We want a robot that disinfects rooms by itself: it drives round a clinic after closing time and sprays a fine disinfectant mist. The buyers are contractors who clean clinics and small hospitals, and their night staff now do this by hand. We expect to sell about 1,000 a year. Please aim for about €2,500 build cost, bought electronics included.

It has to get between beds and trolleys, so stay within 550 mm wide, 600 mm long and 1.4 m high. Empty, no more than 45 kg, because two people lift it into a van. It carries 16 litres and runs 4.5 hours per charge on a 24 V system, drawing 150 W on average. Give me at least 1.3 litres of mist an hour, leaving 1.1 m or more above the floor and going all round, to cover a circle of about 4.5 m. The liquids are dilute chlorine and peroxide mixes. They mustn't ruin anything they touch, and a leak mustn't reach the electrics. A cleaner has to fill it from a jug and rinse the tank at a sink, without tools.

Floors are vinyl and often damp, with 1:12 ramps and 10 mm door sills. It works at 0.3 m/s and never goes above 0.5. It finds its own way, stops for people and doesn't drive down stairs. The stop button must halt it within 0.2 m on a level floor, also with a full tank. It returns by itself to the wall dock we already sell, which has two sprung contact bars 110 and 147 mm above the floor and gives 29.4 V at 5 A. It should be full again by the next evening.

The designer's answer:

**What the brief comes down to**

Full, the robot is 40 + 16 = 56 kg, or 549 N. A 1:12 ramp asks for 46 N of push, and rolling drag about 11 N more. The hard wheel case is a sill that puts half the weight on one wheel with a shock factor of two: 550 N.

**Liquid on top, electrics below**

1. *Ultrasonic mist, not nozzles.* A compressor and nozzles would use up the 150 W by themselves. A bought atomizer with four discs makes 1.5 L/h from 100 W, and a 3 W fan carries the mist up.
2. *The tank stands on the sprayer.* A tank in the base would be lower, but it would need a pump and couldn't simply be lifted out. On top, it feeds by gravity and lifts off a 16 mm lip for rinsing. The price is height: 16 kg at about 580 mm and 40 kg at about 190 put the full robot's centre of mass near 300 mm.
3. *A float valve holds the level.* The atomizer wants 70 to 90 mm of liquid over its underside, whatever the tank holds. The float is PP and the poppet PVC, because these liquids attack acetal and nylon.
4. *Leaks have their own way out.* If the valve weeps, the basin runs over a weir into a well, and a 15 mm tube takes the liquid through the base to below the floor plate. The cables rise in tubes that stand 30 mm above the deck.
5. *A 75 mm pipe as mast.* Standard PVC pipe, 500 mm long, needs no mould. Four flat arms on its head spread the mist all round, with their tips about 1.25 m up.

**Wheels that keep their grip between four castors**

6. *Hub motors.* Between battery and tyre there are 82 mm a side, and the suspension arm takes 25 of them. A geared 100 W motor in line with the wheel would stick out of the rest. Gearless hub motors, 160 mm over the tyre, leave it free.
7. *Torque.* On the ramp each wheel needs 57 N / 2 × 0.08 m = 2.3 N m; the motor gives 4.7 rated and 8.1 peak.
8. *Sprung arms.* Rigid wheels would hang in the air at the foot of a ramp. Each wheel sits on an arm with 10.5 mm of droop and 8 mm of rise. The spring's 71 N acts at 160 mm from the pivot and the wheel at 100, so the tyre gets 114 N plus 35 N of its own weight. At full droop 104 N are left, and the ramp then needs a friction of 57 / 208 = 0.27.
9. *Axle.* With 550 N up at 34.5 mm from the clamp and 165 N of side scrub at 80 mm, the flats see 32,200 N mm / 254 mm³ = 127 MPa. The flats' sharp ends may double that; C45 bar this thick yields near 305.

**A frame the lidar can see through**

10. *Three laser-cut plates on turned posts.* A welded frame needs a jig and straightening; a moulded one needs another large tool. Plates of 4, 4 and 3 mm carry every screw hole straight from the laser or a drill jig.
11. *The lidar scans through a 29 mm gap under the deck.* On the mast it would look over low obstacles and sit in the mist. Posts and tubes shade about 30 of 360 degrees, all behind the lidar's own line, so the view ahead is clear.

**Stopping**

12. *Shorted motors as brake.* The stop button drops a relay at each wheel, which shorts the motor's phases. That gives about 160 N per m/s, also when power fails. A spring brake would hold on a ramp, but costs money and room in the hub.
13. *Sensors in layers.* Lidar, depth camera and sonar come first. The bumper has 10 mm of travel, and each wing lets go a switch that is closed at rest, so a broken wire stops the robot too. Two drop sensors look down 85 mm ahead of the front castors' axles, and two more at the rear, as the robot backs away from dock and sills. Until the rear castors have swung round, their axles stand only 212 − 173 = 39 mm short of the sensors. So the controller must hold reversing to 0.05 m/s, from which even the shorted motors stop the full robot in 56 × 0.05 / 160 = 0.018 m. After reversing, the front castors stand the same way, so setting off forwards needs the same limit.

**Energy and dock**

14. *Seven lithium-ion cells in series, eight abreast, 40 Ah.* They are full at the dock's 29.4 V. 25.2 V × 40 Ah = 1,008 Wh. Aged to 80%, the 806 Wh left still give 179 W for 4.5 h, which leaves 29 W for holding off brakes. With 28 Ah, 4.5 h would be missed once 4% had gone. The 56 cells, 70 g each, make up 3.9 of the pack's 4.6 kg. The dock charges them through a MOSFET that acts as a diode with hardly any drop; a plain diode would keep them a few percent short of full. A converter holds the sprayer at 24 V as the battery runs down.
15. *Two bowed brass contacts* sit at the dock's heights. The bumper, pushed right in, is still just ahead of them.

**How the pieces are made at 1,000 a year**

- Covers, skirts, bumper, sprayer housing, tank and lids: injection moulded ABS, 3 mm walls with draft. Sheet forming has cheaper tools, but can't give the bosses and ribs.
- To save moulds, front and rear skirt share one, as do the two shoulder halves and the two diffuser halves.
- Plates, brackets, tray and strap: laser cut, the last three also folded.
- Hub covers: forged, then turned. Axles, rims, posts and dowels: turned. Swing arms: milled from flat bar.
- Mast, mist arms and cable tubes: sawn from pipe or profile.
- Bought: motor sets, bearings, castors, battery, driver, computer, lidar, camera, atomizer, fan, switches.

**Cables**

- Each motor's lead leaves through the bored axle. A notch in the floor plate gives it room as the wheel droops.
- The base's leads rise in two tubes. Two keyed round plugs behind the sprayer's grille part the sprayer from the base.
- The stop loop runs through one of those plugs, so the drives are off while it's out.

**Order of assembly**

1. Build the hubs and clamp them in their arms. Screw the castors to the floor plate, pin the arms to it, fit the springs.
2. Add bumper, switches, battery, driver and boards.
3. Add posts, then the middle plate with computer, lidar and camera.
4. Fit base covers, shoulder and gap plate, then the deck with light strip and skirt. Plug in through the rear hatch.
5. Lower the sprayer on to four dowels, plug it in through the grille's window, clip in the grille.
6. Set on tank, loose lid, mast and head. Test for leaks, mist rate, overflow, stopping and docking.

For service, the battery drops out below with its tray. The fuses are behind the hatch.

**Check against the brief**

- Size: met as drawn, 494 × 517 × 1,260 mm over bumper and head, within 550 × 600 × 1,400. The bumper's longer travel may add no more than 600 − 517 = 83 mm.
- Empty mass: about 40 kg by estimate, without the brakes; to be weighed with them.
- 16 L: met; it stands some 135 mm deep in the tank, and the mist duct's rim lies 167 mm up.
- 24 V, 150 W, 4.5 h: to be tested. A new battery gives 1,008 / 150 = 6.7 h, and one aged to 80% still 806 / 150 = 5.4 h. Holding off the brakes may take up to 29 W on top, as far as the battery goes; at 80% the battery is due for replacement. But sprayer, computer and light strip draw 103 + 23 + 7 = 133 W, so driving, losses and brakes must fit in 17 W, or the client be asked for more.
- Mist: the atomizer's rating is 1.5 L/h; rate at the head and the 4.5 m circle to be tested.
- Outlet height: met, about 1.25 m against 1.1.
- Liquids: to be tested by soaking, above all the valve's 304 steel spring (if it pits, a nickel alloy). The fan draws misty air past the sprayer's board, which needs a protective coating.
- Leaks kept off the electrics: to be tested with the overflow running, and with a jug spilt on the lid, as that runs down over the grille, whose slots may need a hood.
- Filling and rinsing without tools: met; the loose lid bares two 64 × 100 mm holes, and the tank lifts off.
- Ramp: met for torque; grip on damp vinyl to be tested; standing still without power missed.
- 10 mm sill: to be tested. From standstill the front castors need about 190 N, a friction of 0.65; it relies on a run-up. Stopped against a sill, it must back off and take one.
- Speed: to be tested; the controller must limit it to 0.5 m/s.
- Finding its way and stopping for people: to be tested, and missed at the bumper. With a full tank, a stop from 0.3 m/s takes at least 12 mm even at the motors' peak torque, more than the bumper's 10, so the bumper is a last sensor, not a safety edge. It must yield further than the longest stop measured on damp vinyl from 0.5 m/s with a full tank, at least 12 × (0.5 / 0.3)² = 33 mm, yet let the dock reach the contacts.
- Stairs: to be tested, forwards and backwards, and missed forwards if only the shorted motors brake. In reverse, at 0.05 m/s, the stop takes 18 of the 39 mm that the rear sensors give. Forwards, from 0.5 m/s, the shorted motors take at least 0.12 m, drag included, so the front sensors must look further ahead than 85 mm.
- Stop within 0.2 m: 56 × 0.5 / 160 = 0.18 m even without drag. With windings 50 K warmer it's 0.21 m, or 0.14 m with the drag's help; to be tested warm, and the speed limit lowered if need be.
- Dock: contact heights met; 40 Ah / 5 A = 8 h plus the final taper fills an empty battery, well before the next evening. Docking to be tested.
- Cost: not costed; quotes must be set against the €2,500 before release. Shared moulds, flat plates and pipe for the mast serve it; the 40 Ah battery raises it, and the brakes will too.

Two more dangers. Without power on a 1:12 ramp the full robot creeps at (46 − 11) / 160 = 0.22 m/s. Each wheel needs the spring brake after all, holding at least 50 × 0.08 / 2 = 2 N m: at the 45 kg allowed empty, the ramp pulls with 46 × 61 / 56 = 50 N. And a forward pull at the mast's top can tip it over the front castors: about 60 N when full (549 N × 127 mm / 1,183 mm), about 40 N when empty. The mast must come free at a lighter pull, worked out so that the loose tank stays put too.

**Not yet safe on ramps, near stairs or among people**

Still to be worked out are the brakes' place at the hubs, the joint that frees the mast, the bumper's longer travel, and front drop sensors that look further ahead. The model that follows has none of the four yet, and they hold up its release.

design.py (build123d, millimetres) builds the pieces and their assembly, and ends with product, the parts list, where each made piece names the folder of its shop programs. Its other words: bodies: what moves as one, the first standing still; joins: how the copies of a body hold; joints: a tree, each at 0 in the pose drawn; stops: copies that meet at the end of a range; followers: pushed along until they touch; rolls: how it runs on the floor; springs: their two ends; cables: drawn only; order: each copy with the way it comes from, and how far; show: about six seconds of the product at work; along: threaded on before the wire is fixed; carries: the load of its use; yearly: how many are made in a year; spec: the ratings, loads, sizes and flows of such a product; drives: what moves each axis; tools: tool points with their payload. Part 1 of 4:

FILE: design.py
"""Autonomous disinfection robot: a two-wheel lidar chassis that carries an ultrasonic mist sprayer. It drives toward -y."""

import math
from functools import cache

from build123d import *


WALL = 3  # all large mouldings
SEAM = 0.4  # half the gap between two covers
RIB_DRAFT = 0.6
INSIDE_R = WALL / 2  # where two moulded walls meet
CLEAR = {2: 2.4, 3: 3.4, 4: 4.5, 5: 5.5, 6: 6.6}  # clearance holes

# Plans: half width, half depth, corner radius. Front and back are flat in the middle and crowned toward the corners.
BASE_PLAN = (231, 239, 80)
SKIRT_PLAN = (216, 223, 72)
PLAN_FLAT, PLAN_CROWN = 50, 700

# Frame: three plates, by their undersides, on two sets of posts. Places given for +x are mirrored.
FLOOR_Z, FLOOR_T, FLOOR_OUT = 70, 4, 0.5
MID_Z, MID_T, MID_OUT = 196, 4, -8
DECK_Z, DECK_T, DECK_OUT = 265, 3, 1.5
EDGE_BREAK = 0.4  # on the lower edges of floor plate and deck, where a hand takes hold
FLOOR_TOP, MID_TOP, DECK_TOP = FLOOR_Z + FLOOR_T, MID_Z + MID_T, DECK_Z + DECK_T
LOWER_POST_D, LOWER_POSTS = 16, [(100, -150), (100, 150)]
UPPER_POST_D, UPPER_POSTS = 12, [(125, -75), (125, 120)]
POST_THREAD = 16  # M6
DOWEL_D, DOWEL_L, DOWEL_TIP, DOWEL_AT = 12, 26, 5, (150, 150)
MID_WINDOWS = [(0, -170, 150, 36), (-125, 10, 70, 120), (125, 10, 70, 120), (0, 110, 224, 44), (0, 175, 160, 60)]  # x, y, width, depth
RISER, FRONT_GROMMET, REAR_GROMMET = (100, 118), (0, -210), (0, 216)  # cable ways
TUBE_WALL, GROMMET_WALL = 1.5, 2.5
RISER_D, RISER_Z, RISER_L = 20, 226, 72  # the cables' tubes stand 30 above the deck, out of any spill
DRAIN_TUBE_D, DRAIN_TUBE_Z, OVERFLOW_AT = 15, 56, (-107, -87)  # it leads what reaches the deck down past the electrics, and stands in front of a post, nearly in line with it, as seen from the lidar

# Hub wheels; along their own axis z points outward from the middle of the tread
WHEEL_D, WHEEL_W, WHEEL_X, TYRE_EDGE = 160, 45, 195, 5
AXLE_Z = WHEEL_D / 2
RIM_D, RIM_BORE, RIM_W, RIM_SCREWS, RIM_CIRCLE, RIM_THREAD = 144, 126, 37, 6, 135, 10
BEARING_BORE, BEARING_D, BEARING_W, BEARING_Z, BEARING_SEAT = 15, 32, 9, 11, 31.98  # 6002-2RS in an N7 seat
SEAL_D, SEAL_W, HUB_END, HUB_BOSS, HUB_SPIGOT = 25, 5, 26.5, 40, 2
STATOR_BORE, STATOR_SEAT, STATOR_Z, AXLE_COLLAR, AXLE_END, AXLE_FLATS = 20, 20.03, -2, 23, -64, 12  # the seat is ground to p6
AXLE_BORE, AXLE_BORE_END, AXLE_PORT_Z = 7.5, -2, -6.5  # the motor lead's way
KEY_W, KEY_L, KEY_SUNK, KEY_Z = 6, 10, 3.5, 4.5  # DIN 6885 A 6 x 6
YOKE, WEB_Z, TOOTH_W, COIL, ENCODER_RING = (34, 40), (2, 5), 5, (9.8, 30, 15), (58, 40, 2.5)
ENCODER_PAD = RIM_W / 2 - 1  # the hub cover's turned face under the encoder's ring
STACK_W, STATOR_D, STATOR_TEETH, MAGNET_BORE, MAGNETS = 22, 118.6, 27, 120, 30

# Suspension; y and z from the wheel's axle
ARM_X, SWING_W, PIVOT, PIVOT_EYE, BUSH_D = 148, 25, (-100, 18), 14, 16
TAIL_END, TAIL_LOW, TAIL_TOP, BELLY, SPRING_Y, TAIL_SLOT = 76, 18, 30, (-36, 9), 60, (11, 17)
CLAMP_PITCH, CLAMP_L, CLAMP_T, CLAMP_GAP, CLAMP_THREAD, AXLE_SLOT = 28, 44, 5, 0.3, 17, 15.1
FORK_T, FORK_GAP, FORK_FRONT, FORK_BACK, FORK_EAR, FORK_SCREWS = 4, 31.7, -18, 30, 13, (-8, 20)  # 0.7 of end play takes up the scatter of the two bends
PIVOT_BORE = 10.05
SPRING_D, SPRING_WIRE, SPRING_L, SPRING_FREE, SPRING_COILS = 22, 2, 65, 107, 12  # 71 N as drawn, 43 N at full droop
GUIDE_STEM, GUIDE_SLEEVE, GUIDE_HEAD, GUIDE_HEAD_T, GUIDE_STOP = 10, 16, 24, 4, 49.2
BUFFER_D, BUFFER_T = 23, 6
SWING = (-6, 4.5)  # 10.5 down and 8 up at the wheel; the foot of a 5 degree ramp takes 6.4 down, a 15 mm sill 8.7
WHEEL_NOTCH, ARM_NOTCH, LEAD_NOTCH = (166, 88), (130, 40), (106, 10)  # in the floor plate: from x, half length; the motor lead sinks into its notch as the wheel droops, and rises at its end

# Castors
CASTOR_AT, CASTOR_D, CASTOR_W, CASTOR_TRAIL, CASTOR_PLATE, CASTOR_HOLES = (150, 150), 50, 20, 23, 60, 48

# Battery and electrics
BATTERY, BATTERY_PLAY, TRAY_Z, SHEET_T, SHEET_R = (180, 150, 110), 2, 32, 2, 2  # foam pads fill the play
TRAY_W, TRAY_FLANGE, TRAY_SCREW_X, TRAY_SCREW_Y, STRAP_W, PAD = 176, 99, 70, 90, 40, (40, 120, 3)
BATTERY_TOP = TRAY_Z + SHEET_T + BATTERY[2]
DRIVER, DRIVER_Y, DRIVER_HOLES = (150, 95, 31), -149, (140, 70)
CONVERTER, CONVERTER_AT, CONVERTER_HOLES = (74, 74, 32), (30, -10), (64, 54)  # on the deck, under the sprayer
COMPUTER, COMPUTER_Y, COMPUTER_HOLES = (150, 100, 28), 20, (140, 80)
LIDAR_Y, LIDAR_BASE, LIDAR_HOLES, LIDAR_D, LIDAR_NECK, LIDAR_H = -110, 70, 60, 52, 38, 62
CAMERA, CAMERA_Y, CAMERA_HOLES, CAMERA_HOLE_Y = (60, 36, 26), -216, 44, -203
SENSOR, SENSOR_HOLES, BEACON_Y, DROP_AT = (30, 14, 18), 38, -232, (145, -212)
SPEAKER_AT, SPEAKER_HOLES, SPEAKER_CUT = (203, 114), 33, 34
BOARD_T, UNIT_FLANGE, SONAR_L = 1.6, 3, 14
BASE_BOARD, BASE_BOARD_Y, BASE_BOARD_LIFT = (160, 100), 154, 10
BASE_BOARD_HOLES = [(x, y) for x in (-74, 0, 74) for y in (-44, 44)]
BASE_PLUGS = {"battery": (-66, -26), "dock": (-66, 0), "drive": (66, -30), "sprayer": (66, -12), "button": (-66, 26), "stop": (-56, 41), "strip": (-44, 41), "computer": (-31, 41),
              "data": (-15, 41), "sensors": (19, 41), "sonars": (45, 41), "bus": (66, 27), "mist": (66, 13), "brakes": (47, 11)}
BRAKE_BOARD, BRAKE_BOARD_AT = (36, 80), (113, 76)  # one beside each wheel
BRAKE_BOARD_HOLES = [(x, y) for x in (-13, 13) for y in (-35, 35)]
BRAKE_PLUGS = {"motor": (0, -25), "driver": (0, -14), "coil": (0, 34), "sensors in": (-12, 18), "sensors out": (12, 18)}
PLUG_X, PLUG_Y, PLUG_Z, PLUG_HOLE, PLUG_BRACKET_W, PLUG_FOOT, PLUG_SCREWS = 18, -105, 366, 20.2, 72, 28, (48, -122)  # two GX20 sockets behind the grille
MIST_BOARD, MIST_BOARD_X, MIST_BOARD_Z = (56, 110), 147, 465  # it hangs parts down
MIST_BOARD_HOLES = [(x, y) for x in (-23, 23) for y in (-50, 50)]
MIST_PLUGS = {"supply": (0, 46), "atomizer": (-17, 8), "fan": (0, -47), "level": (-19, -14), "knob": (-19, -33), "signal": (19, -33)}

# Base covers and bumper; "out" is measured outward from the base plan
COVER_TOP, COVER_DRAFT, COVER_EDGE, COVER_FLANGE = MID_TOP + WALL, 2, 6, 30
COVER_LOW = 72  # behind the bumper
COVER_SCREWS, COVER_HOLE = [(209, -25), (125, -213)], 5.2  # the holes leave room for the moulding's shrinkage
BAND_LOW, BAND_TOP, BAND_OUT, BAND_EDGE, BAND_DRAFT = 33, 82, 16, 5, 1.2
BUMPER_AHEAD, BUMPER_TRAVEL = 7, 10  # pushed right in, the bumper is still ahead of the charging contacts
BUMPER_PLAN = (BASE_PLAN[0], BASE_PLAN[1] + BUMPER_AHEAD, BASE_PLAN[2])
BUMPER_X, BUMPER_Z, BUMPER_BOSS_Y, BUMPER_PIN_L = 95, 52, -241, 30  # the pins are loose in their bushes, so the bumper may swing
BUMPER_BUSH_D, BUMPER_BUSH_FLANGE = 8, 1  # it snaps into the bracket, and the spring sits on its flange
TAB_X, TAB_Y, TAB_L, TAB_RIB, TAB_SLOT = 209, -130, 28, 2.6, (12, 19)  # a tab on each wing slides on the floor plate
SPACER_AT, SPACER_D, SPACER_L, SPACER_WASHER = (221, -110.5), 8, 8, (16, 4.3, 1.2)  # in the tab's slot
WING_END, TONGUE_L, TONGUE_T, TONGUE_PLAY, TONGUE_TOP = -BUMPER_TRAVEL - 1, 16, 2.4, 2.2, 70
BUMPER_THREAD, SKIRT_THREAD = 12, 10  # M5 and M4, tapped in moulded bosses
BRACKET_Y, BRACKET_BACK, BRACKET_LOW, BRACKET_W, BRACKET_SCREWS = -216, -190, 38, 32, (16, -199)
BUMPER_SPRING_D, BUMPER_SPRING_WIRE, BUMPER_SPRING_FREE, BUMPER_SPRING_COILS = 10.4, 0.8, 32, 8  # 4.5 N each
SWITCH_AT, SWITCH_HOLES = (212, -138.7), 9.5  # a tab holds each lever in, and lets it go when that wing is pushed back
SWITCH_FREE, SWITCH_HELD, SWITCH_STOP = 12.5, 3.3, 2  # slopes of the lever, which is held midway between its switching point and its stop
WINDOW, WINDOW_Z = (66, 26), 183
BEACON_WINDOW, BEACON_Z = (32, 14), 61
PANE_T, PANE_LAP = 1.5, 2.5
CONTACT_L, CONTACT_OUT, CONTACT_END, CONTACT_T, CONTACT_PITCH, CONTACT_THREAD = 68, 9, 3, 6, 22, 6
CONTACT_LUG = (10, 6)  # it passes through the cover and takes the wire
CONTACT_LEVELS = (147, 110)
SONAR_D, SONAR_Z = 12, 130
REAR_SONAR_X, REAR_SONAR_Z = 38, 187
HATCH, HATCH_T, HATCH_Z, HATCH_PAD, HATCH_OPENING, HATCH_HOLES = (170, 92), 2, 131, 0.4, (140, 76), (155, 68)  # to the base board's plugs and fuses

# Shoulder and the dark plate under the lidar gap
SHOULDER_OUT, SHOULDER_IN, SHOULDER_TOP, SHOULDER_FLANGE = -8, -43, 236, 19
SHOULDER_KNEE = (-19, 224, 32)  # out, z, radius
SHOULDER_SCREWS = [(178, -30), (110, -182)]
TOP_T = 3

# Light strip and skirt
STRIP_H, STRIP_OUT, STRIP_WALL, STRIP_LIP = 18, 2, 2.2, 3
LED_OUT, LED_W, LED_H = -6, 6, 12
SKIRT_LOW, SKIRT_TOP, SKIRT_DRAFT, SKIRT_EDGE, SKIRT_SPLIT = DECK_TOP + STRIP_H, 382, 1.8, 7, 130
NOTCH_W, NOTCH_Z, NOTCH_R, NOTCH_EDGE, NOTCH_LEAN = 292, 341, 26, 9, 6
SKIRT_OPENING, SKIRT_OPENING_R = 188.2, 14.5
END_BOSS, END_STANDOFF, SIDE_BOSS, SIDE_STANDOFF = (100, -202), 50, (199, 90), 90
POWER_Z, STOP_X, STOP_Z, BUTTON_HOLE = 312, -105, 445, 22.3  # standard 22 mm panel holes; the stop button's head stays inside the base's outline

# Sprayer housing
SPRAYER_SEAM, SPRAYER_HALF, SPRAYER_DRAFT, SPRAYER_R = 480, 183.3, 1, 14
LIP_INSET, LIP_H, LIP_T, CURB_H = 6.6, 16, 2.2, 6
PEG_AT, PEG_H = (150, 100), 20  # a tank that is turned the wrong way stands on this peg
GRILLE, GRILLE_Z, GRILLE_T, GRILLE_LAP, GRILLE_SEAT = (170, 113), 399, 2, 2.5, 1.5
SLOT_COLUMNS = [(-52.5, 47, 14), (0, 44, 11), (52.5, 47, 14)]  # middle, width, slots
SLOT_LOW, SLOT_PITCH, SLOT_H, FINGER_NOTCH, SCOOP_DEEP = -46, 7, 3.4, (48, 14), 7
GATE_POCKET = (10, 0.5)  # in the rebate's lower edge, for the vestige of the grille's gate
HOOK_W, HOOK_T, HOOK_REACH, HOOK_BARB, FILTER_T = 12, 1.5, 12, 0.9, 5
DRAIN_X, DRAIN_Z, NOZZLE_D, NOZZLE_T, NOZZLE_BORE = 114, 348, 12.5, 2.5, 5
HOSE_LOOP, HOSE_BEND = (155, -110, 283), 25  # the slack lets the nozzle be pulled 110 out, over a bucket
BASIN, BASIN_Y, BASIN_Z, BASIN_R, BASIN_DRAFT = (220, 172), 24, 350, 16, 1.2
BAY, BAY_X, BAY_Z = (90, 44), -125, 462  # the valve's shallow corner of the basin
WELL_D = 28
OVERFLOW_D, OVERFLOW_Z, OVERFLOW_HOLE, WEIR, WEIR_Z, WEIR_TURN = 24, 274, 8, (12, 43), 460, -18  # a weeping valve drains through this well into the drain tube
ATOMIZER, DISC_PITCH = (133, 83, 57), (64, 40)
FAN_Y, FAN_S, FAN_T, FAN_HOLES, FAN_BORE = -120, 92, 25, 82.5, 88.2
GUARD_BARS, GUARD_BAR, GUARD_PITCH = 8, 2.6, 10
GLAND_AT, LEVEL_AT, SPIGOT_AT, SPIGOT_L, HOSE_D, HOSE_BORE = (25, 82), (75, 80), (90, -40), 14, 10, 7
ARCH = (130, 66)  # room for the power button's back and the strip's lead
PANEL, KNOB_Z, PANEL_SUNK = (140, 95), 415, 0.8

# Float and valve
VALVE_AT, FLOAT_PIVOT_X, FLOAT_PIVOT_Z, FLOAT_REACH, FLOAT_D, FLOAT_DEEP = (-150, 78), -141, 479, 96, 54, 50  # the cup's rim sets the level over the atomizer, and its weight opens the valve
LEVER_W, LEVER_TAIL, LEVER_T, LEVER_DEEP, TRUNNION_D, FLOAT_DROP = 14, 16, 2.6, 6, 4, 11.5
STEM_D, STEM_LOW, CLIP_Z, POPPET_D, POPPET_T, SEAT_Z, VALVE_SEAL_T, VALVE_LIFT = 4, 482.1, 489, 22, 2.5, 514, 2, 1.6
SEAT_D, SEAT_LIP, SEAL_SQUEEZE = 18.4, 0.4, 0.05  # 1 N of spring and the liquid's head shut the valve, so its seat is a narrow lip
CLIP_GROOVE = (3.2, 0.65)  # DIN 6799 3.2
VALVE_SPRING_D, VALVE_SPRING_WIRE, VALVE_SPRING_FREE, VALVE_SPRING_COILS = 9, 0.55, 29, 12

# Tank and lids
TANK_TOP, TANK_EDGE = 700, 36
TANK_FLOOR_Z, HOOD_D, HOOD_TOP, DUCT_D, TANK_RIM = 510, 120, 560, 75, 2.5
TANK_LOW, GLUE_GAP = SPRAYER_SEAM + TANK_RIM, 0.5  # the tank's wall stands on its floor's flange
TANK_FEET, FOOT_D = [(62, -72), (60, 120), (122, -30), (140, 46)], 12  # they carry the full tank's floor round the basin, and keep the valve's height
LID_HALF, LID_BACK, LID_T, LID_SUNK, LID_R = 148, 141, 3, 2, 22
LID_NOSE, LID_NOSE_R, LID_LOW = -170, 14, 683
LID_BORDER, LID_GROOVE, LID_PITCH = 9, 0.6, 24
LID_SEAT = TANK_TOP - LID_SUNK
GRIP_Y, GRIP_Z, GRIP_EDGE = -158, 645, 6
GUTTER_X, GUTTER_W, GUTTER_Z = 101, 23, 652
GUTTER_DEEP = 8
FILL, FILL_AT = (64, 100), (-102, 64)
GAUGE, GAUGE_Z = (22, 124), 592  # level window

# Mast and head
MAST_D, MAST_WALL, MAST_L, MAST_Z = 75, 2.3, 500, 683  # 75 mm PVC pipe
MAST_LEAD, MAST_LEAD_ANGLE = 2, 17  # lead-ins for the two O-rings, alike at both ends
MAST_RING, MAST_GROOVE_D, MAST_GROOVE_W = 2.5, 79.2, 3.2  # O-ring 75 x 2.5
COLLAR_FLATS, COLLAR_R, COLLAR_BAND, COLLAR_NECK, COLLAR_H, COLLAR_WALL = 111, 30, 6, 84, 31, 2.4
HEAD_Z, HEAD_TURN = MAST_Z + MAST_L, -26
BRIM_D, BRIM_Z, CAP_D, CAP_TOP, HEAD_WALL = 110, 8.5, 72, 26, 2.3
SPIGOT_DEEP, SPIGOT_PLAY, SPIGOT_WALL = 20, 0.35, 3  # the head is pushed into the mast
HEAD_RING, HEAD_GROOVE_D, HEAD_GROOVE_W, HEAD_GROOVE_Z = 2, 67, 2.6, -6  # O-ring 67 x 2
ARM_W, ARM_T, ARM_WALL, ARM_R, ARM_L, ARM_RISE, ARM_PLAY = 42, 10, 1.5, 3.5, 129, 27, 0.2
ARM_ROOT = (33, 13.5)  # an arm's inner end, from the top of the mast

LOW = (Align.CENTER, Align.CENTER, Align.MIN)
HIGH = (Align.CENTER, Align.CENTER, Align.MAX)


def tan(degrees):
    return math.tan(math.radians(degrees))


def both_sides(points):
    return [(side * x, *rest) for x, *rest in points for side in (-1, 1)]


def four_ways(*points):
    return [(side * x, end * y) for x, y in points for end in (-1, 1) for side in (-1, 1)]


def grid(at, pitch_x, pitch_y=0):
    """Two or four places round a middle."""
    return [(at[0] + i * pitch_x / 2, at[1] + j * pitch_y / 2) for j in ((-1, 1) if pitch_y else (0,)) for i in (-1, 1)]


def shape(points, plane=Plane.XY):
    """A polygon on the plane; a third number rounds that corner."""
    area = sum(a[0] * b[1] - a[1] * b[0] for a, b in zip(points, [*points[1:], points[0]]))
    with BuildSketch() as sketch:
        Polygon(*[p[:2] for p in (points if area > 0 else points[::-1])], align=None)
        for x, y, radius in [p for p in points if len(p) > 2 and p[2]]:
            fillet(sketch.vertices().sort_by_distance((x, y, 0))[0], radius)
    return plane * sketch.sketch.face()


def bent(line, thickness, radius, plane):
    """The section of a sheet that follows a middle line with square corners."""
    points = [Vector(p) for p in line]
    ways = [(b - a).normalized() for a, b in zip(points, points[1:])]
    lefts = [Vector(-way.Y, way.X) * thickness / 2 for way in ways]
    sides = []
    for side in (1, -1):
        corners = [(*tuple(p + (a + b) * side)[:2], radius + thickness * (a.cross(b).Z * side < 0)) for p, a, b in zip(points[1:], lefts, lefts[1:])]
        sides.append([tuple(points[0] + lefts[0] * side)[:2], *corners, tuple(points[-1] + lefts[-1] * side)[:2]])
    return shape(sides[0] + sides[1][::-1], plane)


def front_line(plan, out=0, start=0):
    """The front of a plan, grown by out, from one flank round to the other; it begins start ahead of the middle."""
    half_w, half_d, radius = plan
    swing = PLAN_CROWN - radius
    lean = math.asin((half_w - radius - PLAN_FLAT) / swing)
    corner = Vector(half_w - radius, PLAN_CROWN - half_d - swing * math.cos(lean))
    flank, blend = corner + (radius + out, 0), corner + Vector(math.sin(lean), -math.cos(lean)) * (radius + out)
    with BuildLine() as line:
        Line((flank.X, -start), flank)
        RadiusArc(flank, blend, radius + out)
        RadiusArc(blend, (PLAN_FLAT, -half_d - out), PLAN_CROWN + out)
        mirror(about=Plane.YZ)
        Line((PLAN_FLAT, -half_d - out), (-PLAN_FLAT, -half_d - out))
    return Wire(line.edges())


def plan_face(plan, out=0, z=0):
    """The whole plan at height z."""
    half = front_line(plan, out)
    face = Face(Wire([*half.edges(), *half.mirror(Plane.XZ).edges()])).clean()
    return Pos(0, 0, z) * (face if face.normal_at().Z > 0 else face.rotate(Axis.X, 180))


def run_round(plan, profile, start=SEAM):
    """A section of (out, z) points, run round the front half of a plan."""
    section = shape([(plan[0] + out, *rest) for out, *rest in profile], Plane.XZ.offset(start))
    edges = front_line(plan, start=start).edges()
    path = Wire(sorted(edges, key=lambda e: -e.center().X))
    return Solid.sweep(section, path)


def drafted(width, depth, radius, z, height, draft, at=(0, 0)):
    """A rounded block that narrows as it runs from z over height, up or down."""
    with BuildPart() as block:
        with BuildSketch():
            RectangleRounded(width, depth, radius)
        extrude(amount=abs(height), taper=draft)
    return Pos(*at, z) * Rot(180 * (height < 0), 0, 0) * block.part


def pin(d, length, draft=RIB_DRAFT):
    """A cone from z = 0 that narrows over its length, up or down: a moulded boss or a core pin."""
    tip = d / 2 - abs(length) * tan(draft)
    return Solid.make_cone(d / 2, tip, abs(length), Plane.XY if length > 0 else Plane((0, 0, 0), (1, 0, 0), (0, 0, -1)))


def curb(bore, height):
    """A low moulded ring that stands on z = 0."""
    return pin(bore + 2 * LIP_T + 0.4, height, 1) - Pos(0, 0, height) * pin(bore + 0.4, -height, 1)


def tube(outside, bore, length):
    with BuildPart() as part:
        with BuildSketch():
            Circle(outside / 2)
            Circle(bore / 2, mode=Mode.SUBTRACT)
        extrude(amount=length)
    return part.part


def turned(points):
    """A solid of revolution about z, from (radius, z) points."""
    with BuildPart() as part:
        revolve(shape(points, Plane.XZ), Axis.Z)
    return part.part


def round_floor(hollow, radius):
    """The form of a hollow, with its lowest edges rounded."""
    with BuildPart() as form:
        add(hollow)
        fillet(form.edges().group_by(Axis.Z)[0], radius)
    return form.part


def edges_at(part, z, d=None):
    """A part's level edges at height z; with d, only its circles of that diameter."""
    level = part.edges().filter_by(Plane.XY).filter_by_position(Axis.Z, z - 0.01, z + 0.01)
    return level.filter_by(GeomType.CIRCLE).filter_by(lambda edge: abs(2 * edge.radius - d) < 0.01) if d else level


def leaning(half, z_half, draft, x, z, side=-1):
    """A plane on a drafted front (-1) or back (1) wall that stands at half at height z_half; its z points out of the wall."""
    return Plane((x, side * (half - (z - z_half) * tan(draft)), z), (-side, 0, 0), (0, side, tan(draft)))


def on_cover(x, z, side=-1):
    return leaning(BASE_PLAN[1], COVER_TOP, COVER_DRAFT, x, z, side)


def on_bumper(x, z):
    return leaning(BUMPER_PLAN[1] + BAND_OUT, BAND_LOW, BAND_DRAFT, x, z)


def on_skirt(x, z, side=1):
    return leaning(SKIRT_PLAN[1], SKIRT_LOW, SKIRT_DRAFT, x, z, side)


def on_sprayer(x, z, side=-1):
    return leaning(SPRAYER_HALF, SPRAYER_SEAM, SPRAYER_DRAFT, x, z, side)


def slide_hole(d):
    """A hole through a leaning wall at z = 0, drafted for a slide."""
    return Pos(0, 0, 0.5) * pin(d + 0.3, -WALL - 1, 2.5)


def opening(size, radius, lap, seat):
    """A window through a wall at z = 0, with a rebate for its pane or grille."""
    with BuildPart() as cut:
        add(drafted(size[0] + 0.6, size[1] + 0.6, radius + 0.2, 1, -1 - seat, 2.5))
        add(drafted(size[0] - 2 * lap, size[1] - 2 * lap, max(radius - lap, 1), 0, -WALL - 0.5, 2.5))
    return cut.part


# ---------------------------------------------------------------- frame (all of it hidden but the deck's edge)

CASTOR_SCREWS = [p for at in four_ways(CASTOR_AT) for p in grid(at, CASTOR_HOLES, CASTOR_HOLES)]
FORK_HOLES = both_sides([(ARM_X, PIVOT[0] + y) for y in FORK_SCREWS])
TRAY_HOLES, STRAP_HOLES = four_ways((TRAY_SCREW_X, TRAY_SCREW_Y)), [(0, -TRAY_SCREW_Y), (0, TRAY_SCREW_Y)]
BRACKET_HOLES = [p for side in (-1, 1) for p in grid((side * BUMPER_X, BRACKET_SCREWS[1]), BRACKET_SCREWS[0])]
SWITCH_SCREWS, SPACERS = [p for at in both_sides([SWITCH_AT]) for p in grid(at, SWITCH_HOLES)], both_sides([SPACER_AT])
SENSOR_SCREWS = [p for at in [(0, BEACON_Y), *four_ways(DROP_AT)] for p in grid(at, SENSOR_HOLES)]
DRIVER_SCREWS, COMPUTER_SCREWS = grid((0, DRIVER_Y), *DRIVER_HOLES), grid((0, COMPUTER_Y), *COMPUTER_HOLES)
SPEAKER_SCREWS, LIDAR_SCREWS = grid(SPEAKER_AT, SPEAKER_HOLES, SPEAKER_HOLES), grid((0, LIDAR_Y), LIDAR_HOLES, LIDAR_HOLES)
CAMERA_SCREWS = grid((0, CAMERA_HOLE_Y), CAMERA_HOLES)
BOARD_POSTS = [(x, BASE_BOARD_Y + y) for x, y in BASE_BOARD_HOLES] + [(at[0] + x, at[1] + y) for at in both_sides([BRAKE_BOARD_AT]) for x, y in BRAKE_BOARD_HOLES]
SPRING_GUIDES = both_sides([(ARM_X, SPRING_Y)])
CONVERTER_SCREWS, PLUG_BRACKET_SCREWS = grid(CONVERTER_AT, *CONVERTER_HOLES), grid((0, PLUG_SCREWS[1]), PLUG_SCREWS[0])
FLOOR_GROMMETS, RISERS = [FRONT_GROMMET, OVERFLOW_AT, REAR_GROMMET], both_sides([RISER])
FLOOR_TAPS = {4: TRAY_HOLES + STRAP_HOLES + BRACKET_HOLES + DRIVER_SCREWS + SPACERS, 3: SENSOR_SCREWS + SPEAKER_SCREWS + BOARD_POSTS, 2: SWITCH_SCREWS}
MID_TAPS = {4: four_ways(*COVER_SCREWS, *SHOULDER_SCREWS) + COMPUTER_SCREWS, 3: LIDAR_SCREWS}


def circles(holes):
    """Circles by diameter and places."""
    with BuildSketch() as sketch:
        for d, places in holes:
            with Locations(*places):
                Circle(d / 2)
    return sketch.sketch


def floor_blank():
    notch = [(WHEEL_NOTCH[0], WHEEL_NOTCH[1], 8), (WHEEL_NOTCH[0], ARM_NOTCH[1], 4), (ARM_NOTCH[0], ARM_NOTCH[1], 6), (ARM_NOTCH[0], LEAD_NOTCH[1], 3), (*LEAD_NOTCH, 6)]
    edge = BASE_PLAN[0] + 10
    wheel_room = shape([(edge, WHEEL_NOTCH[1]), *notch, *[(x, -y, r) for x, y, r in notch[::-1]], (edge, -WHEEL_NOTCH[1])])
    with BuildSketch() as blank:
        add(plan_face(BASE_PLAN, FLOOR_OUT))
        with PolarLocations(0, 2):
            add(wheel_room, mode=Mode.SUBTRACT)
        RectangleRounded(BATTERY[0] + 2 * BATTERY_PLAY, BATTERY[1] + 10, 2, mode=Mode.SUBTRACT)
        add(circles([(CLEAR[6], both_sides(LOWER_POSTS) + SPRING_GUIDES + CASTOR_SCREWS + FORK_HOLES), (DRAIN_TUBE_D + 2 * GROMMET_WALL, FLOOR_GROMMETS), (SPEAKER_CUT, [SPEAKER_AT])]), mode=Mode.SUBTRACT)
    return blank.sketch


def middle_blank():
    with BuildSketch() as blank:
        add(plan_face(BASE_PLAN, MID_OUT))
        for x, y, width, depth in MID_WINDOWS:
            with Locations((x, y)):
                RectangleRounded(width, depth, 10, mode=Mode.SUBTRACT)
        add(circles([(CLEAR[6], both_sides(LOWER_POSTS + UPPER_POSTS)), (CLEAR[3], CAMERA_SCREWS), (DRAIN_TUBE_D + 1, [OVERFLOW_AT])]), mode=Mode.SUBTRACT)
    return blank.sketch


def tapped_plate(blank, thickness, taps):
    with BuildPart() as plate:
        extrude(blank, thickness, (0, 0, 1))
        extrude(circles(taps.items()), thickness, mode=Mode.SUBTRACT)
    return plate.part


def make_floor_plate():
    with BuildPart() as plate:
        add(tapped_plate(floor_blank(), FLOOR_T, FLOOR_TAPS))
        outline_and_window = plate.faces().sort_by(Axis.Z)[0].wires().sort_by(SortBy.LENGTH)[-2:]
        chamfer(outline_and_window.edges(), EDGE_BREAK)
    return plate.part


def make_middle_plate():
    return tapped_plate(middle_blank(), MID_T, MID_TAPS)


def deck_blank():
    holes = [(CLEAR[6], both_sides(UPPER_POSTS) + four_ways(DOWEL_AT)), (CLEAR[4], four_ways(END_BOSS, SIDE_BOSS) + CONVERTER_SCREWS + PLUG_BRACKET_SCREWS),
             (RISER_D + 2 * GROMMET_WALL, RISERS), (DRAIN_TUBE_D + 0.4, [OVERFLOW_AT])]
    with BuildSketch() as blank:
        add(plan_face(SKIRT_PLAN, DECK_OUT))
        add(circles(holes), mode=Mode.SUBTRACT)
    return blank.sketch


def make_deck():
    with BuildPart() as deck:
        extrude(deck_blank(), DECK_T, (0, 0, 1))
        chamfer(deck.faces().sort_by(Axis.Z)[0].outer_wire().edges(), EDGE_BREAK)
    return deck.part


def make_riser_tube():
    return tube(RISER_D, RISER_D - 2 * TUBE_WALL, RISER_L)


def make_drain_tube():
    return tube(DRAIN_TUBE_D, DRAIN_TUBE_D - 2 * TUBE_WALL, DECK_TOP - DRAIN_TUBE_Z)


def post(d, length):
    with BuildPart() as part:
        Cylinder(d / 2, length, align=LOW)
        chamfer(part.edges().filter_by(GeomType.CIRCLE), 0.5)
        with Locations(Plane.XY.offset(length), -Plane.XY):
            Hole(3, POST_THREAD)  # M6
    return part.part


def make_lower_post():
    return post(LOWER_POST_D, MID_Z - FLOOR_TOP)


def make_upper_post():
    return post(UPPER_POST_D, DECK_Z - MID_TOP)


def make_dowel():
    r = DOWEL_D / 2
    with BuildPart() as dowel:
        revolve(shape([(0, 0), (r - 0.5, 0), (r, 0.5), (r, DOWEL_L - DOWEL_TIP), (r - 2.5, DOWEL_L), (0, DOWEL_L)], Plane.XZ))
        with Locations(-Plane.XY):
            Hole(3, POST_THREAD)  # M6
    return dowel.part


def hat_line(half, foot, crown):
    return [(-TRAY_FLANGE, foot), (-half, foot), (-half, crown), (half, crown), (half, foot), (TRAY_FLANGE, foot)]


HAT_HALF = BATTERY[1] / 2 + BATTERY_PLAY + SHEET_T / 2
TRAY_LINE = hat_line(HAT_HALF, FLOOR_Z - SHEET_T / 2, TRAY_Z + SHEET_T / 2)  # tray and battery drop out from below
STRAP_LINE = hat_line(HAT_HALF, FLOOR_TOP + SHEET_T / 2, BATTERY_TOP + BATTERY_PLAY + SHEET_T / 2)
BRACKET_LINE = [(BRACKET_BACK, FLOOR_Z - SHEET_T / 2), (BRACKET_Y, FLOOR_Z - SHEET_T / 2), (BRACKET_Y, BRACKET_LOW)]
PLUG_LINE = [(PLUG_Y - PLUG_FOOT, DECK_TOP + SHEET_T / 2), (PLUG_Y, DECK_TOP + SHEET_T / 2), (PLUG_Y, PLUG_Z + PLUG_X)]


def make_battery_tray():
    with BuildPart() as tray:
        extrude(bent(TRAY_LINE, SHEET_T, SHEET_R, Plane.YZ), TRAY_W / 2, both=True)
        with Locations(*TRAY_HOLES, *STRAP_HOLES):
            Hole(CLEAR[4] / 2)
    return tray.part


def make_battery_strap():
    with BuildPart() as strap:
        extrude(bent(STRAP_LINE, SHEET_T, SHEET_R, Plane.YZ), STRAP_W / 2, both=True)
        with Locations(*STRAP_HOLES):
            Hole(CLEAR[4] / 2)
    return strap.part


def make_battery_pad():
    with BuildPart() as pad:
        with BuildSketch():
            RectangleRounded(*PAD[:2], 3)
        extrude(amount=PAD[2])
    return pad.part


def make_bumper_bracket():
    with BuildPart() as bracket:
        extrude(bent(BRACKET_LINE, SHEET_T, SHEET_R, Plane.YZ), BRACKET_W / 2, both=True)
        with Locations(*[(x, y, FLOOR_Z) for x, y in grid((0, BRACKET_SCREWS[1]), BRACKET_SCREWS[0])]):
            Hole(CLEAR[4] / 2, SHEET_T)
        with Locations(Plane.XZ.offset(-BRACKET_Y) * Location((0, BUMPER_Z))):
            Cylinder(BUMPER_BUSH_D / 2, SHEET_T, mode=Mode.SUBTRACT)
    return bracket.part


def make_plug_bracket():
    with BuildPart() as bracket:
        extrude(bent(PLUG_LINE, SHEET_T, SHEET_R, Plane.YZ), PLUG_BRACKET_W / 2, both=True)
        with Locations(*[(x, y, DECK_TOP + SHEET_T) for x, y in PLUG_BRACKET_SCREWS]):
            Hole(CLEAR[4] / 2, SHEET_T)
        with Locations(*[Plane.XZ.offset(-PLUG_Y) * Location((x, PLUG_Z)) for x in (-PLUG_X, PLUG_X)]):
            Cylinder(PLUG_HOLE / 2, SHEET_T, mode=Mode.SUBTRACT)
    return bracket.part


# ---------------------------------------------------------------- hub wheels

FLATS_END = ARM_X + SWING_W / 2 - WHEEL_X
RIM_HOLES = [(RIM_CIRCLE / 2 * math.cos(a), RIM_CIRCLE / 2 * math.sin(a)) for a in (2 * math.pi * k / RIM_SCREWS for k in range(RIM_SCREWS))]


def make_axle():
    stub, seat, collar, end = BEARING_BORE / 2, STATOR_SEAT / 2, AXLE_COLLAR / 2, BEARING_Z + BEARING_W
    profile = [(0, AXLE_END), (stub - 1, AXLE_END), (stub, AXLE_END + 1), (stub, -BEARING_Z), (seat, -BEARING_Z), (collar, 1.5 - BEARING_Z), (collar, STATOR_Z), (seat, STATOR_Z),
               (seat, BEARING_Z - 0.5), (seat - 0.5, BEARING_Z), (stub, BEARING_Z), (stub, end - 1), (stub - 1, end), (0, end)]
    with BuildPart() as axle:
        revolve(shape(profile, Plane.XZ))
        with Locations((0, 0, AXLE_END)):
            Cylinder(AXLE_BORE / 2, AXLE_BORE_END - AXLE_END, align=LOW, mode=Mode.SUBTRACT)
            with GridLocations(AXLE_FLATS + 10, 0, 2, 1):
                Box(10, 20, FLATS_END - AXLE_END, align=LOW, mode=Mode.SUBTRACT)
        with Locations(Location((0, 0, AXLE_PORT_Z), (-90, 0, 0))):
            Cylinder(AXLE_BORE / 2, AXLE_COLLAR, align=LOW, mode=Mode.SUBTRACT)
        with BuildSketch(Plane.YZ.offset(seat - KEY_SUNK)):
            with Locations((0, KEY_Z)):
                SlotOverall(KEY_L, KEY_W, rotation=90)
        extrude(amount=KEY_W, mode=Mode.SUBTRACT)
    return axle.part


def make_rim():
    """The rotor's iron ring, which carries magnets, tyre and covers."""
    with BuildPart() as rim:
        Cylinder(RIM_D / 2, RIM_W)
        Hole(RIM_BORE / 2)
        chamfer(rim.edges().filter_by(GeomType.CIRCLE), 0.5)
        with Locations(Plane.XY.offset(RIM_W / 2), (-Plane.XY).offset(RIM_W / 2)):
            with Locations(*RIM_HOLES):
                Hole(2, RIM_THREAD)  # M4
    return rim.part


def hub_profile(stock=0):
    """The cover's section; as forged, spigot, flange, bores and the encoder ring's seat have stock for the lathe, and a web closes the bore."""
    face, back, spigot, tip, edge = RIM_W / 2, WHEEL_W / 2, RIM_BORE / 2 - 0.02 + stock, RIM_W / 2 - HUB_SPIGOT, RIM_D / 2 - 0.3
    seat, bore, floor = BEARING_SEAT / 2 - stock, SEAL_D / 2 - stock, BEARING_Z + BEARING_W - stock
    pad, pilot = ENCODER_RING[0] / 2 + 1, ENCODER_RING[1] / 2 - 0.03 + stock
    if stock:
        mouth, nose = [(0, floor + 5), (bore - 0.3, floor + 5, 1.5), (bore, HUB_END, 1)], [(spigot + 0.1, face - stock), (spigot, tip)]
        bores = [(pad - 2 * stock, ENCODER_PAD - stock, 2), (pilot + 0.5, ENCODER_PAD - stock, 2), (pilot, BEARING_Z, 1), (seat, BEARING_Z, 1), (seat - 0.8, floor, 2), (0, floor)]
    else:
        mouth, nose = [(bore, HUB_END - 0.5), (bore + 0.5, HUB_END)], [(spigot, face), (spigot, tip + 0.5), (spigot - 0.5, tip)]
        bores = [(pad, ENCODER_PAD), (pilot, ENCODER_PAD), (pilot, BEARING_Z + 0.5), (pilot - 0.5, BEARING_Z), (seat + 0.5, BEARING_Z), (seat, BEARING_Z + 0.5), (seat, floor), (bore, floor)]
    return [*mouth, (HUB_BOSS / 2 - 3, HUB_END, 1.5), (HUB_BOSS / 2 - 1, back, 3), (edge - 0.25, back, 1.5), (edge, face - stock), *nose,
            (RIM_BORE / 2 - 3, tip, 0.5), (RIM_BORE / 2 - 4.5, face, 2), (pad + 2, face, 2), *bores]


def make_hub_cover():
    with BuildPart() as cover:
        revolve(shape(hub_profile(), Plane.XZ))
        with Locations(*RIM_HOLES):
            Hole(CLEAR[4] / 2)
    return cover.part


def make_tyre():
    inside, outside, half = RIM_D / 2 + 0.05, WHEEL_D / 2, WHEEL_W / 2
    with BuildPart() as tyre:
        revolve(shape([(inside, -half), (outside, -half, TYRE_EDGE), (outside, half, TYRE_EDGE), (inside, half)], Plane.XZ))
    return tyre.part


# ---------------------------------------------------------------- suspension

CLAMP_FACE = CLAMP_GAP - AXLE_FLATS / 2
SWING_OUTLINE = [(PIVOT[0] - PIVOT_EYE, PIVOT[1] - PIVOT_EYE, 10), (*BELLY, 12), (-24, CLAMP_FACE, 3), (24, CLAMP_FACE, 3), (36, TAIL_LOW, 12), (TAIL_END, TAIL_LOW, 3),
                 (TAIL_END, TAIL_TOP, 3), (35, TAIL_TOP, 40), (PIVOT[0] + 15, PIVOT[1] + PIVOT_EYE, 40), (PIVOT[0] - PIVOT_EYE, PIVOT[1] + PIVOT_EYE, 10)]
FORK_HOLE_Z = AXLE_Z + PIVOT[1] - FLOOR_TOP
FORK_HALF, FORK_TOP = (FORK_GAP + FORK_T) / 2, FORK_HOLE_Z + FORK_EAR
FORK_LINE = [(-FORK_HALF, FORK_TOP), (-FORK_HALF, FORK_T / 2), (FORK_HALF, FORK_T / 2), (FORK_HALF, FORK_TOP)]
FORK_EAR_R = 8
GUIDE_SEAT = AXLE_Z + TAIL_TOP + SPRING_L - FLOOR_TOP


def make_swing_arm():
    with BuildPart() as arm:
        extrude(shape(SWING_OUTLINE, Plane.YZ), SWING_W / 2, both=True)
        with Locations((0, 0, AXLE_FLATS / 2)):
            Box(SWING_W, AXLE_SLOT, 20, align=HIGH, mode=Mode.SUBTRACT)
        with Locations(Plane.YZ.offset(SWING_W / 2) * Location(PIVOT)):
            Hole(BUSH_D / 2)
        chamfer(arm.edges().filter_by(GeomType.CIRCLE).filter_by(lambda e: abs(e.radius - BUSH_D / 2) < 0.01), 0.5)
        with Locations(*[Location((0, y, CLAMP_FACE), (180, 0, 0)) for y in (-CLAMP_PITCH / 2, CLAMP_PITCH / 2)]):
            Hole(2.5, CLAMP_THREAD)  # M5
        with BuildSketch():
            with Locations((0, SPRING_Y)):
                SlotOverall(TAIL_SLOT[1], TAIL_SLOT[0], rotation=90)
        extrude(amount=TAIL_TOP, mode=Mode.SUBTRACT)
    return arm.part


def make_axle_clamp():
    with BuildPart() as clamp:
        with BuildSketch():
            RectangleRounded(SWING_W, CLAMP_L, 4)
            with GridLocations(0, CLAMP_PITCH, 1, 2):
                Circle(CLEAR[5] / 2, mode=Mode.SUBTRACT)
        extrude(amount=CLAMP_T)
    return clamp.part


def make_pivot_fork():
    side = [(FORK_FRONT, 0), (FORK_BACK, 0), (FORK_BACK, FORK_TOP, FORK_EAR_R), (FORK_FRONT, FORK_TOP, FORK_EAR_R)]
    with BuildPart() as fork:
        extrude(bent(FORK_LINE, FORK_T, FORK_T, Plane.XZ), FORK_BACK, both=True)
        extrude(shape(side, Plane.YZ), FORK_GAP, both=True, mode=Mode.INTERSECT)
        with Locations(*[(0, y) for y in FORK_SCREWS]):
            Hole(CLEAR[6] / 2)
        with Locations(Plane.YZ * Location((0, FORK_HOLE_Z))):
            Hole(PIVOT_BORE / 2)
    return fork.part


def make_spring_guide():
    """Its head takes the spring; the sleeve's lower end stops the arm."""
    stem, sleeve, head, top = GUIDE_STEM / 2, GUIDE_SLEEVE / 2, GUIDE_HEAD / 2, GUIDE_SEAT + GUIDE_HEAD_T
    profile = [(0, 0), (stem - 0.5, 0), (stem, 0.5), (stem, GUIDE_STOP), (sleeve, GUIDE_STOP), (sleeve, GUIDE_SEAT), (head, GUIDE_SEAT), (head, top - 0.5), (head - 0.5, top), (0, top)]
    with BuildPart() as guide:
        revolve(shape(profile, Plane.XZ))
        with Locations(-Plane.XY):
            Hole(3, POST_THREAD)  # M6
    return guide.part


def make_arm_buffer():
    return tube(BUFFER_D, GUIDE_STEM + 0.2, BUFFER_T)


def make_wheel_spring():
    return tube(SPRING_D, SPRING_D - 2 * SPRING_WIRE, SPRING_L)


BUMPER_SPRING_L = BRACKET_Y - SHEET_T / 2 - BUMPER_BUSH_FLANGE - BUMPER_BOSS_Y


def make_bumper_spring():
    return tube(BUMPER_SPRING_D, BUMPER_SPRING_D - 2 * BUMPER_SPRING_WIRE, BUMPER_SPRING_L)


def board(size, holes):
    with BuildPart() as part:
        with BuildSketch():
            RectangleRounded(*size, 3)
            with Locations(*holes):
                Circle(1.6, mode=Mode.SUBTRACT)
        extrude(amount=BOARD_T)
    return part.part


def make_base_board():
    return board(BASE_BOARD, BASE_BOARD_HOLES)


def make_brake_board():
    return board(BRAKE_BOARD, BRAKE_BOARD_HOLES)


def make_mist_board():
    return board(MIST_BOARD, MIST_BOARD_HOLES)


# ---------------------------------------------------------------- covers of the base


def cover_out(z):
    return (COVER_TOP - z) * tan(COVER_DRAFT)


def band_out(z):
    return BAND_OUT - (z - BAND_LOW) * tan(BAND_DRAFT)


def cover_profile(low, inset):
    """The base cover's surface at inset under its outside, from height low up and in to the flange's edge."""
    top = COVER_TOP - inset
    return [(cover_out(low) - inset, low), (cover_out(top) - inset, top, COVER_EDGE - inset), (-COVER_FLANGE, top)]


def band_profile(inset):
    """The same for the band at the foot, up to its upper corner."""
    top = BAND_TOP - inset
    return [(BAND_OUT - inset, BAND_LOW), (band_out(top) - inset, top, BAND_EDGE - inset)]


def rear_profile(inset):
    step = BAND_TOP - inset
    return [*band_profile(inset), (cover_out(step) - inset, step, 1 + inset), *cover_profile(step, inset)[1:]]


def shoulder_profile(inset):
    """The shoulder's foot and its rounded knee."""
    out, z, radius = SHOULDER_KNEE
    return [(SHOULDER_OUT - 1.1 * inset, COVER_TOP), (out - 0.7 * inset, z - 0.8 * inset, radius - inset)]


def tab_notches(grown=0):
    """Where the bumper's tabs pass under the front cover."""
    front, back, top = TAB_Y - 1.5 - grown, TAB_Y + TAB_L + BUMPER_TRAVEL + 1.5 + grown, BAND_TOP + grown
    return extrude(shape([(front - 0.5, COVER_LOW - 1), (back + 0.5, COVER_LOW - 1), (back, top, 1.5), (front, top, 1.5)], Plane.YZ), 2 * BASE_PLAN[0], both=True, mode=Mode.PRIVATE)


def make_front_cover():
    with BuildPart() as cover:
        add(run_round(BASE_PLAN, cover_profile(COVER_LOW, 0) + cover_profile(COVER_LOW, WALL)[::-1]))
        add(tab_notches(), mode=Mode.SUBTRACT)
        with Locations(on_cover(0, WINDOW_Z)):
            add(opening(WINDOW, 2, PANE_LAP, PANE_T), mode=Mode.SUBTRACT)
        with Locations(on_cover(0, SONAR_Z)):
            add(slide_hole(SONAR_D + 0.1), mode=Mode.SUBTRACT)
        with Locations(*[on_cover(x, z) for z in CONTACT_LEVELS for x in (-CONTACT_PITCH / 2, CONTACT_PITCH / 2)]):
            add(slide_hole(CLEAR[3]), mode=Mode.SUBTRACT)
        with Locations(*[on_cover(0, z) for z in CONTACT_LEVELS]):
            add(drafted(CONTACT_LUG[0] + 0.9, CONTACT_T + 0.9, 0.6, 0.5, -WALL - 1, 2.5), mode=Mode.SUBTRACT)
        with Locations(*[(x, y, COVER_TOP) for x, y in both_sides(COVER_SCREWS)]):
            Hole(COVER_HOLE / 2, 2 * WALL)
    return cover.part


HATCH_SCREWS = grid((0, 0), *HATCH_HOLES)


def make_rear_cover(drilled=True):  # drawn facing -y and turned round
    with BuildPart() as cover:
        add(run_round(BASE_PLAN, rear_profile(0) + rear_profile(WALL)[::-1]))
        with Locations(on_cover(0, HATCH_Z).offset(HATCH_PAD)):  # a flat seat for the hatch
            add(drafted(HATCH[0] + 3, HATCH[1] + 3, 7, -2, 2, 5))
            add(drafted(*HATCH_OPENING, 8, 0.5, -WALL - 2, 2.5), mode=Mode.SUBTRACT)
            if drilled:
                with Locations(*HATCH_SCREWS):
                    Hole(2, 2 * WALL)  # for M3 inserts
        with Locations(on_cover(-REAR_SONAR_X, REAR_SONAR_Z), on_cover(REAR_SONAR_X, REAR_SONAR_Z)):
            add(slide_hole(SONAR_D + 0.1), mode=Mode.SUBTRACT)
        with Locations(*[(x, y, COVER_TOP) for x, y in both_sides(COVER_SCREWS)]):
            Hole(COVER_HOLE / 2, 2 * WALL)
    return cover.part


def make_hatch():
    with BuildPart() as hatch:
        with BuildSketch():
            RectangleRounded(*HATCH, 6)
            with Locations(*HATCH_SCREWS):
                Circle(CLEAR[3] / 2, mode=Mode.SUBTRACT)
        extrude(amount=HATCH_T)
    return hatch.part


def bumper_tab(side):
    """It rides on two ribs, under the spacer's washer; the slot's rear end is the bumper's forward stop."""
    under, top, wall = BAND_TOP - WALL, FLOOR_TOP + SPACER_L - 0.4, BASE_PLAN[0] + band_out(BAND_TOP) - WALL / 2
    with BuildPart() as tab:
        with BuildSketch(Plane.XY.offset(under)):
            with Locations((side * (TAB_X + wall - WALL) / 2, TAB_Y + TAB_L / 2)):
                Rectangle(wall - WALL - TAB_X, TAB_L)
            with Locations((side * SPACER_AT[0], SPACER_AT[1] + (SPACER_D - TAB_SLOT[1]) / 2)):
                RectangleRounded(*TAB_SLOT, SPACER_D / 2, mode=Mode.SUBTRACT)
        extrude(amount=top - under)
        for y in (TAB_Y + TAB_RIB / 2, TAB_Y + TAB_L - TAB_RIB / 2):
            add(drafted(wall - TAB_X, TAB_RIB, 0.5, under, FLOOR_TOP + 0.1 - under, RIB_DRAFT, (side * (TAB_X + wall) / 2, y)))
    return tab.part


WING_FACE = Plane((0, WING_END, BAND_LOW), (1, 0, 0), (0, -1, -tan(RIB_DRAFT)))

def make_bumper(tapped=True):
    lip = [(cover_out(z) + BUMPER_TRAVEL - BUMPER_AHEAD, z) for z in (BAND_TOP, BAND_TOP - WALL)]  # it stops on the front cover
    wall = WALL - BUMPER_PLAN[1] - BAND_OUT
    with BuildPart() as bumper:
        add(run_round(BUMPER_PLAN, [*band_profile(0), *lip, *band_profile(WALL)[::-1]], -WING_END))
        add([bumper_tab(-1), bumper_tab(1)])
        for side in (-1, 1):  # tongues slide inside the rear cover, so that the wings can't be pulled outward
            root = [(0.5, BAND_LOW), (0.5, BAND_TOP - WALL + 0.5), (-TONGUE_PLAY - TONGUE_T, BAND_TOP - WALL + 0.5), (-TONGUE_PLAY - TONGUE_T, BAND_LOW)]
            extrude(shape([(side * (BASE_PLAN[0] + band_out(z) - WALL + out), z - BAND_LOW) for out, z in root], Plane(WING_FACE.origin - (0, 4, 0), WING_FACE.x_dir, WING_FACE.z_dir)), 5, (0, 1, 0))
        split(bisect_by=WING_FACE)
        for side in (-1, 1):
            tongue = [(-TONGUE_PLAY, BAND_LOW), (-TONGUE_PLAY, TONGUE_TOP), (-TONGUE_PLAY - TONGUE_T + 0.1, TONGUE_TOP), (-TONGUE_PLAY - TONGUE_T + 0.1, BAND_LOW)]
            extrude(shape([(side * (BASE_PLAN[0] + band_out(z) - WALL + out), z) for out, z in tongue], Plane.XZ.offset(1 - WING_END)), TONGUE_L + 1, (0, 1, 0))
        with Locations(on_bumper(0, BEACON_Z)):
            add(opening(BEACON_WINDOW, 2, PANE_LAP, PANE_T), mode=Mode.SUBTRACT)
        with Locations(*[Location((x, wall, BUMPER_Z), (-90, 0, 0)) for x in (-BUMPER_X, BUMPER_X)]):  # bosses for the guide pins
            add(pin(12, BUMPER_BOSS_Y - wall))
        with Locations(*[Location((x, BUMPER_BOSS_Y, BUMPER_Z), (-90, 0, 0)) for x in (-BUMPER_X, BUMPER_X)]):
            add(pin(4.2, -15.5), mode=Mode.SUBTRACT)
            if tapped:
                Hole(2.5, BUMPER_THREAD)  # M5
    return bumper.part


def make_shoulder():
    flange, edge = SHOULDER_TOP - TOP_T, SHOULDER_IN - SHOULDER_FLANGE
    crest = [(SHOULDER_IN + 1.5, SHOULDER_TOP), (SHOULDER_IN + 0.1, SHOULDER_TOP), (SHOULDER_IN, flange), (edge, flange), (edge + 0.1, flange - WALL), (SHOULDER_IN + 2.8, flange - WALL), (SHOULDER_IN + 3.2, flange - 1.3)]
    with BuildPart() as shoulder:
        add(run_round(BASE_PLAN, [*shoulder_profile(0), *crest, *shoulder_profile(WALL)[::-1]]))
        with Locations(*[(x, y, flange - WALL) for x, y in both_sides(SHOULDER_SCREWS)]):
            add(pin(9.6, MID_TOP - flange + WALL))
        with Locations(*[(x, y, MID_TOP) for x, y in both_sides(SHOULDER_SCREWS)]):
            add(pin(5.2, flange - MID_TOP), mode=Mode.SUBTRACT)
    return shoulder.part


def make_gap_plate():
    holes = [(CLEAR[4], four_ways(*SHOULDER_SCREWS)), (UPPER_POST_D + 1, both_sides(UPPER_POSTS)), (LIDAR_D + 4, [(0, LIDAR_Y)]),
             (RISER_D + 2 * GROMMET_WALL, RISERS), (DRAIN_TUBE_D + 1, [OVERFLOW_AT])]
    with BuildPart() as plate:
        extrude(plan_face(BASE_PLAN, SHOULDER_IN - SEAM), TOP_T)
        extrude(circles(holes), TOP_T, mode=Mode.SUBTRACT)
    return plate.part


def pane(size, radius):
    with BuildPart() as part:
        with BuildSketch():
            RectangleRounded(*size, radius)
        extrude(amount=PANE_T)
    return part.part


def make_camera_pane():
    return pane(WINDOW, 2)


def make_beacon_pane():
    return pane(BEACON_WINDOW, 2)


def make_gauge_pane():
    return pane(GAUGE, GAUGE[0] / 2 - 1)


CONTACT_THREADS = [*grid((0, 0), CONTACT_PITCH), (0, -CONTACT_LUG[1])]


def contact_blank():
    with BuildSketch() as blank:
        with BuildLine():
            Polyline((-CONTACT_L / 2, CONTACT_END), (-CONTACT_L / 2, 0), (CONTACT_L / 2, 0), (CONTACT_L / 2, CONTACT_END))
            ThreePointArc((CONTACT_L / 2, CONTACT_END), (0, CONTACT_OUT), (-CONTACT_L / 2, CONTACT_END))
        make_face()
        fillet(blank.vertices().group_by(Axis.Y)[-1], 2)
        Rectangle(*CONTACT_LUG, align=(Align.CENTER, Align.MAX))
    return blank.sketch


def make_contact():
    """A bowed charging bar; its flat back lies on y = 0."""
    with BuildPart() as contact:
        extrude(contact_blank(), CONTACT_T, (0, 0, 1))
        with Locations(*[Plane.XZ.offset(-y) * Location((x, CONTACT_T / 2)) for x, y in CONTACT_THREADS]):
            Hole(1.5, CONTACT_THREAD)  # M3
    return contact.part


# ---------------------------------------------------------------- light strip and skirt


def make_diffuser():
    out, top, lip = STRIP_OUT, SKIRT_LOW, -WALL - 0.4
    profile = [(out, DECK_TOP), (out - 0.3, top, 1.5), (lip, top), (lip - 0.2, top + STRIP_LIP), (lip - 1.6, top + STRIP_LIP), (lip - 1.9, top - 2), (out - STRIP_WALL - 0.3, top - 2, 0.8), (out - STRIP_WALL, DECK_TOP)]
    with BuildPart() as diffuser:
        add(run_round(SKIRT_PLAN, profile, 0.1))
    return diffuser.part


@cache
def skirt_body(inset, foot_inset, draft=SKIRT_DRAFT):
    """The skirt's solid form; its top lies at inset under the outside, its foot at foot_inset."""
    half, top = NOTCH_W / 2 + inset, SKIRT_TOP - inset
    side = [(half - NOTCH_LEAN, NOTCH_Z - inset, NOTCH_R + inset), (half, top, NOTCH_EDGE - inset), (2 * SKIRT_PLAN[0], top), (2 * SKIRT_PLAN[0], SKIRT_LOW - 1)]
    with BuildPart() as body:
        extrude(plan_face(SKIRT_PLAN, -foot_inset, SKIRT_LOW), SKIRT_TOP + 5 - SKIRT_LOW, taper=draft)
        extrude(shape([(-x, *rest) for x, *rest in side[::-1]] + side, Plane.XZ), 2 * SKIRT_PLAN[1], both=True, mode=Mode.INTERSECT)
        fillet(body.edges(Select.NEW), SKIRT_EDGE - inset)  # the blend follows the rim down through the notches
    return body.part


@cache
def skirt_ring():
    with BuildPart() as ring:
        add(skirt_body(0, 0))
        add(skirt_body(WALL, WALL), mode=Mode.SUBTRACT)
        add(drafted(2 * SKIRT_OPENING + 1.2, 2 * SKIRT_OPENING + 1.2, SKIRT_OPENING_R, SKIRT_TOP + 5, -60, RIB_DRAFT), mode=Mode.SUBTRACT)
    return ring.part


def skirt_boss(height, tapped):
    """A cored boss for a standoff's stud; it hangs down to z = 0."""
    with BuildPart() as boss:
        with Locations((0, 0, height)):
            add(pin(9.6, -height))
        add(pin(3.3, height), mode=Mode.SUBTRACT)
        if tapped:
            Cylinder(2, SKIRT_THREAD, align=LOW, mode=Mode.SUBTRACT)  # M4
    return boss.part


@cache
def make_front_skirt(tapped=True):
    foot = DECK_TOP + END_STANDOFF
    with BuildPart() as skirt:
        add(skirt_ring())
        split(bisect_by=Plane.XZ.offset(SKIRT_SPLIT + SEAM))
        with Locations(*[(x, y, foot) for x, y in both_sides([END_BOSS])]):
            add(skirt_boss(NOTCH_Z - WALL - foot, tapped))
    return skirt.part


def make_rear_skirt():  # drawn facing -y and turned round
    """The front skirt's moulding, drilled for the power button."""
    with BuildPart() as skirt:
        add(make_front_skirt())
        with Locations(on_skirt(0, POWER_Z, -1)):
            Hole(BUTTON_HOLE / 2, 2 * WALL)
    return skirt.part


def make_side_skirt(tapped=True):
    foot = DECK_TOP + SIDE_STANDOFF
    with BuildPart() as skirt:
        add(skirt_ring())
        with Locations((SKIRT_PLAN[0], 0, SKIRT_LOW)):
            Box(100, 2 * (SKIRT_SPLIT - SEAM), 300, mode=Mode.INTERSECT)
        with Locations(*[(SIDE_BOSS[0], y, foot) for y in (-SIDE_BOSS[1], SIDE_BOSS[1])]):
            add(skirt_boss(SKIRT_TOP - WALL - foot, tapped))
    return skirt.part
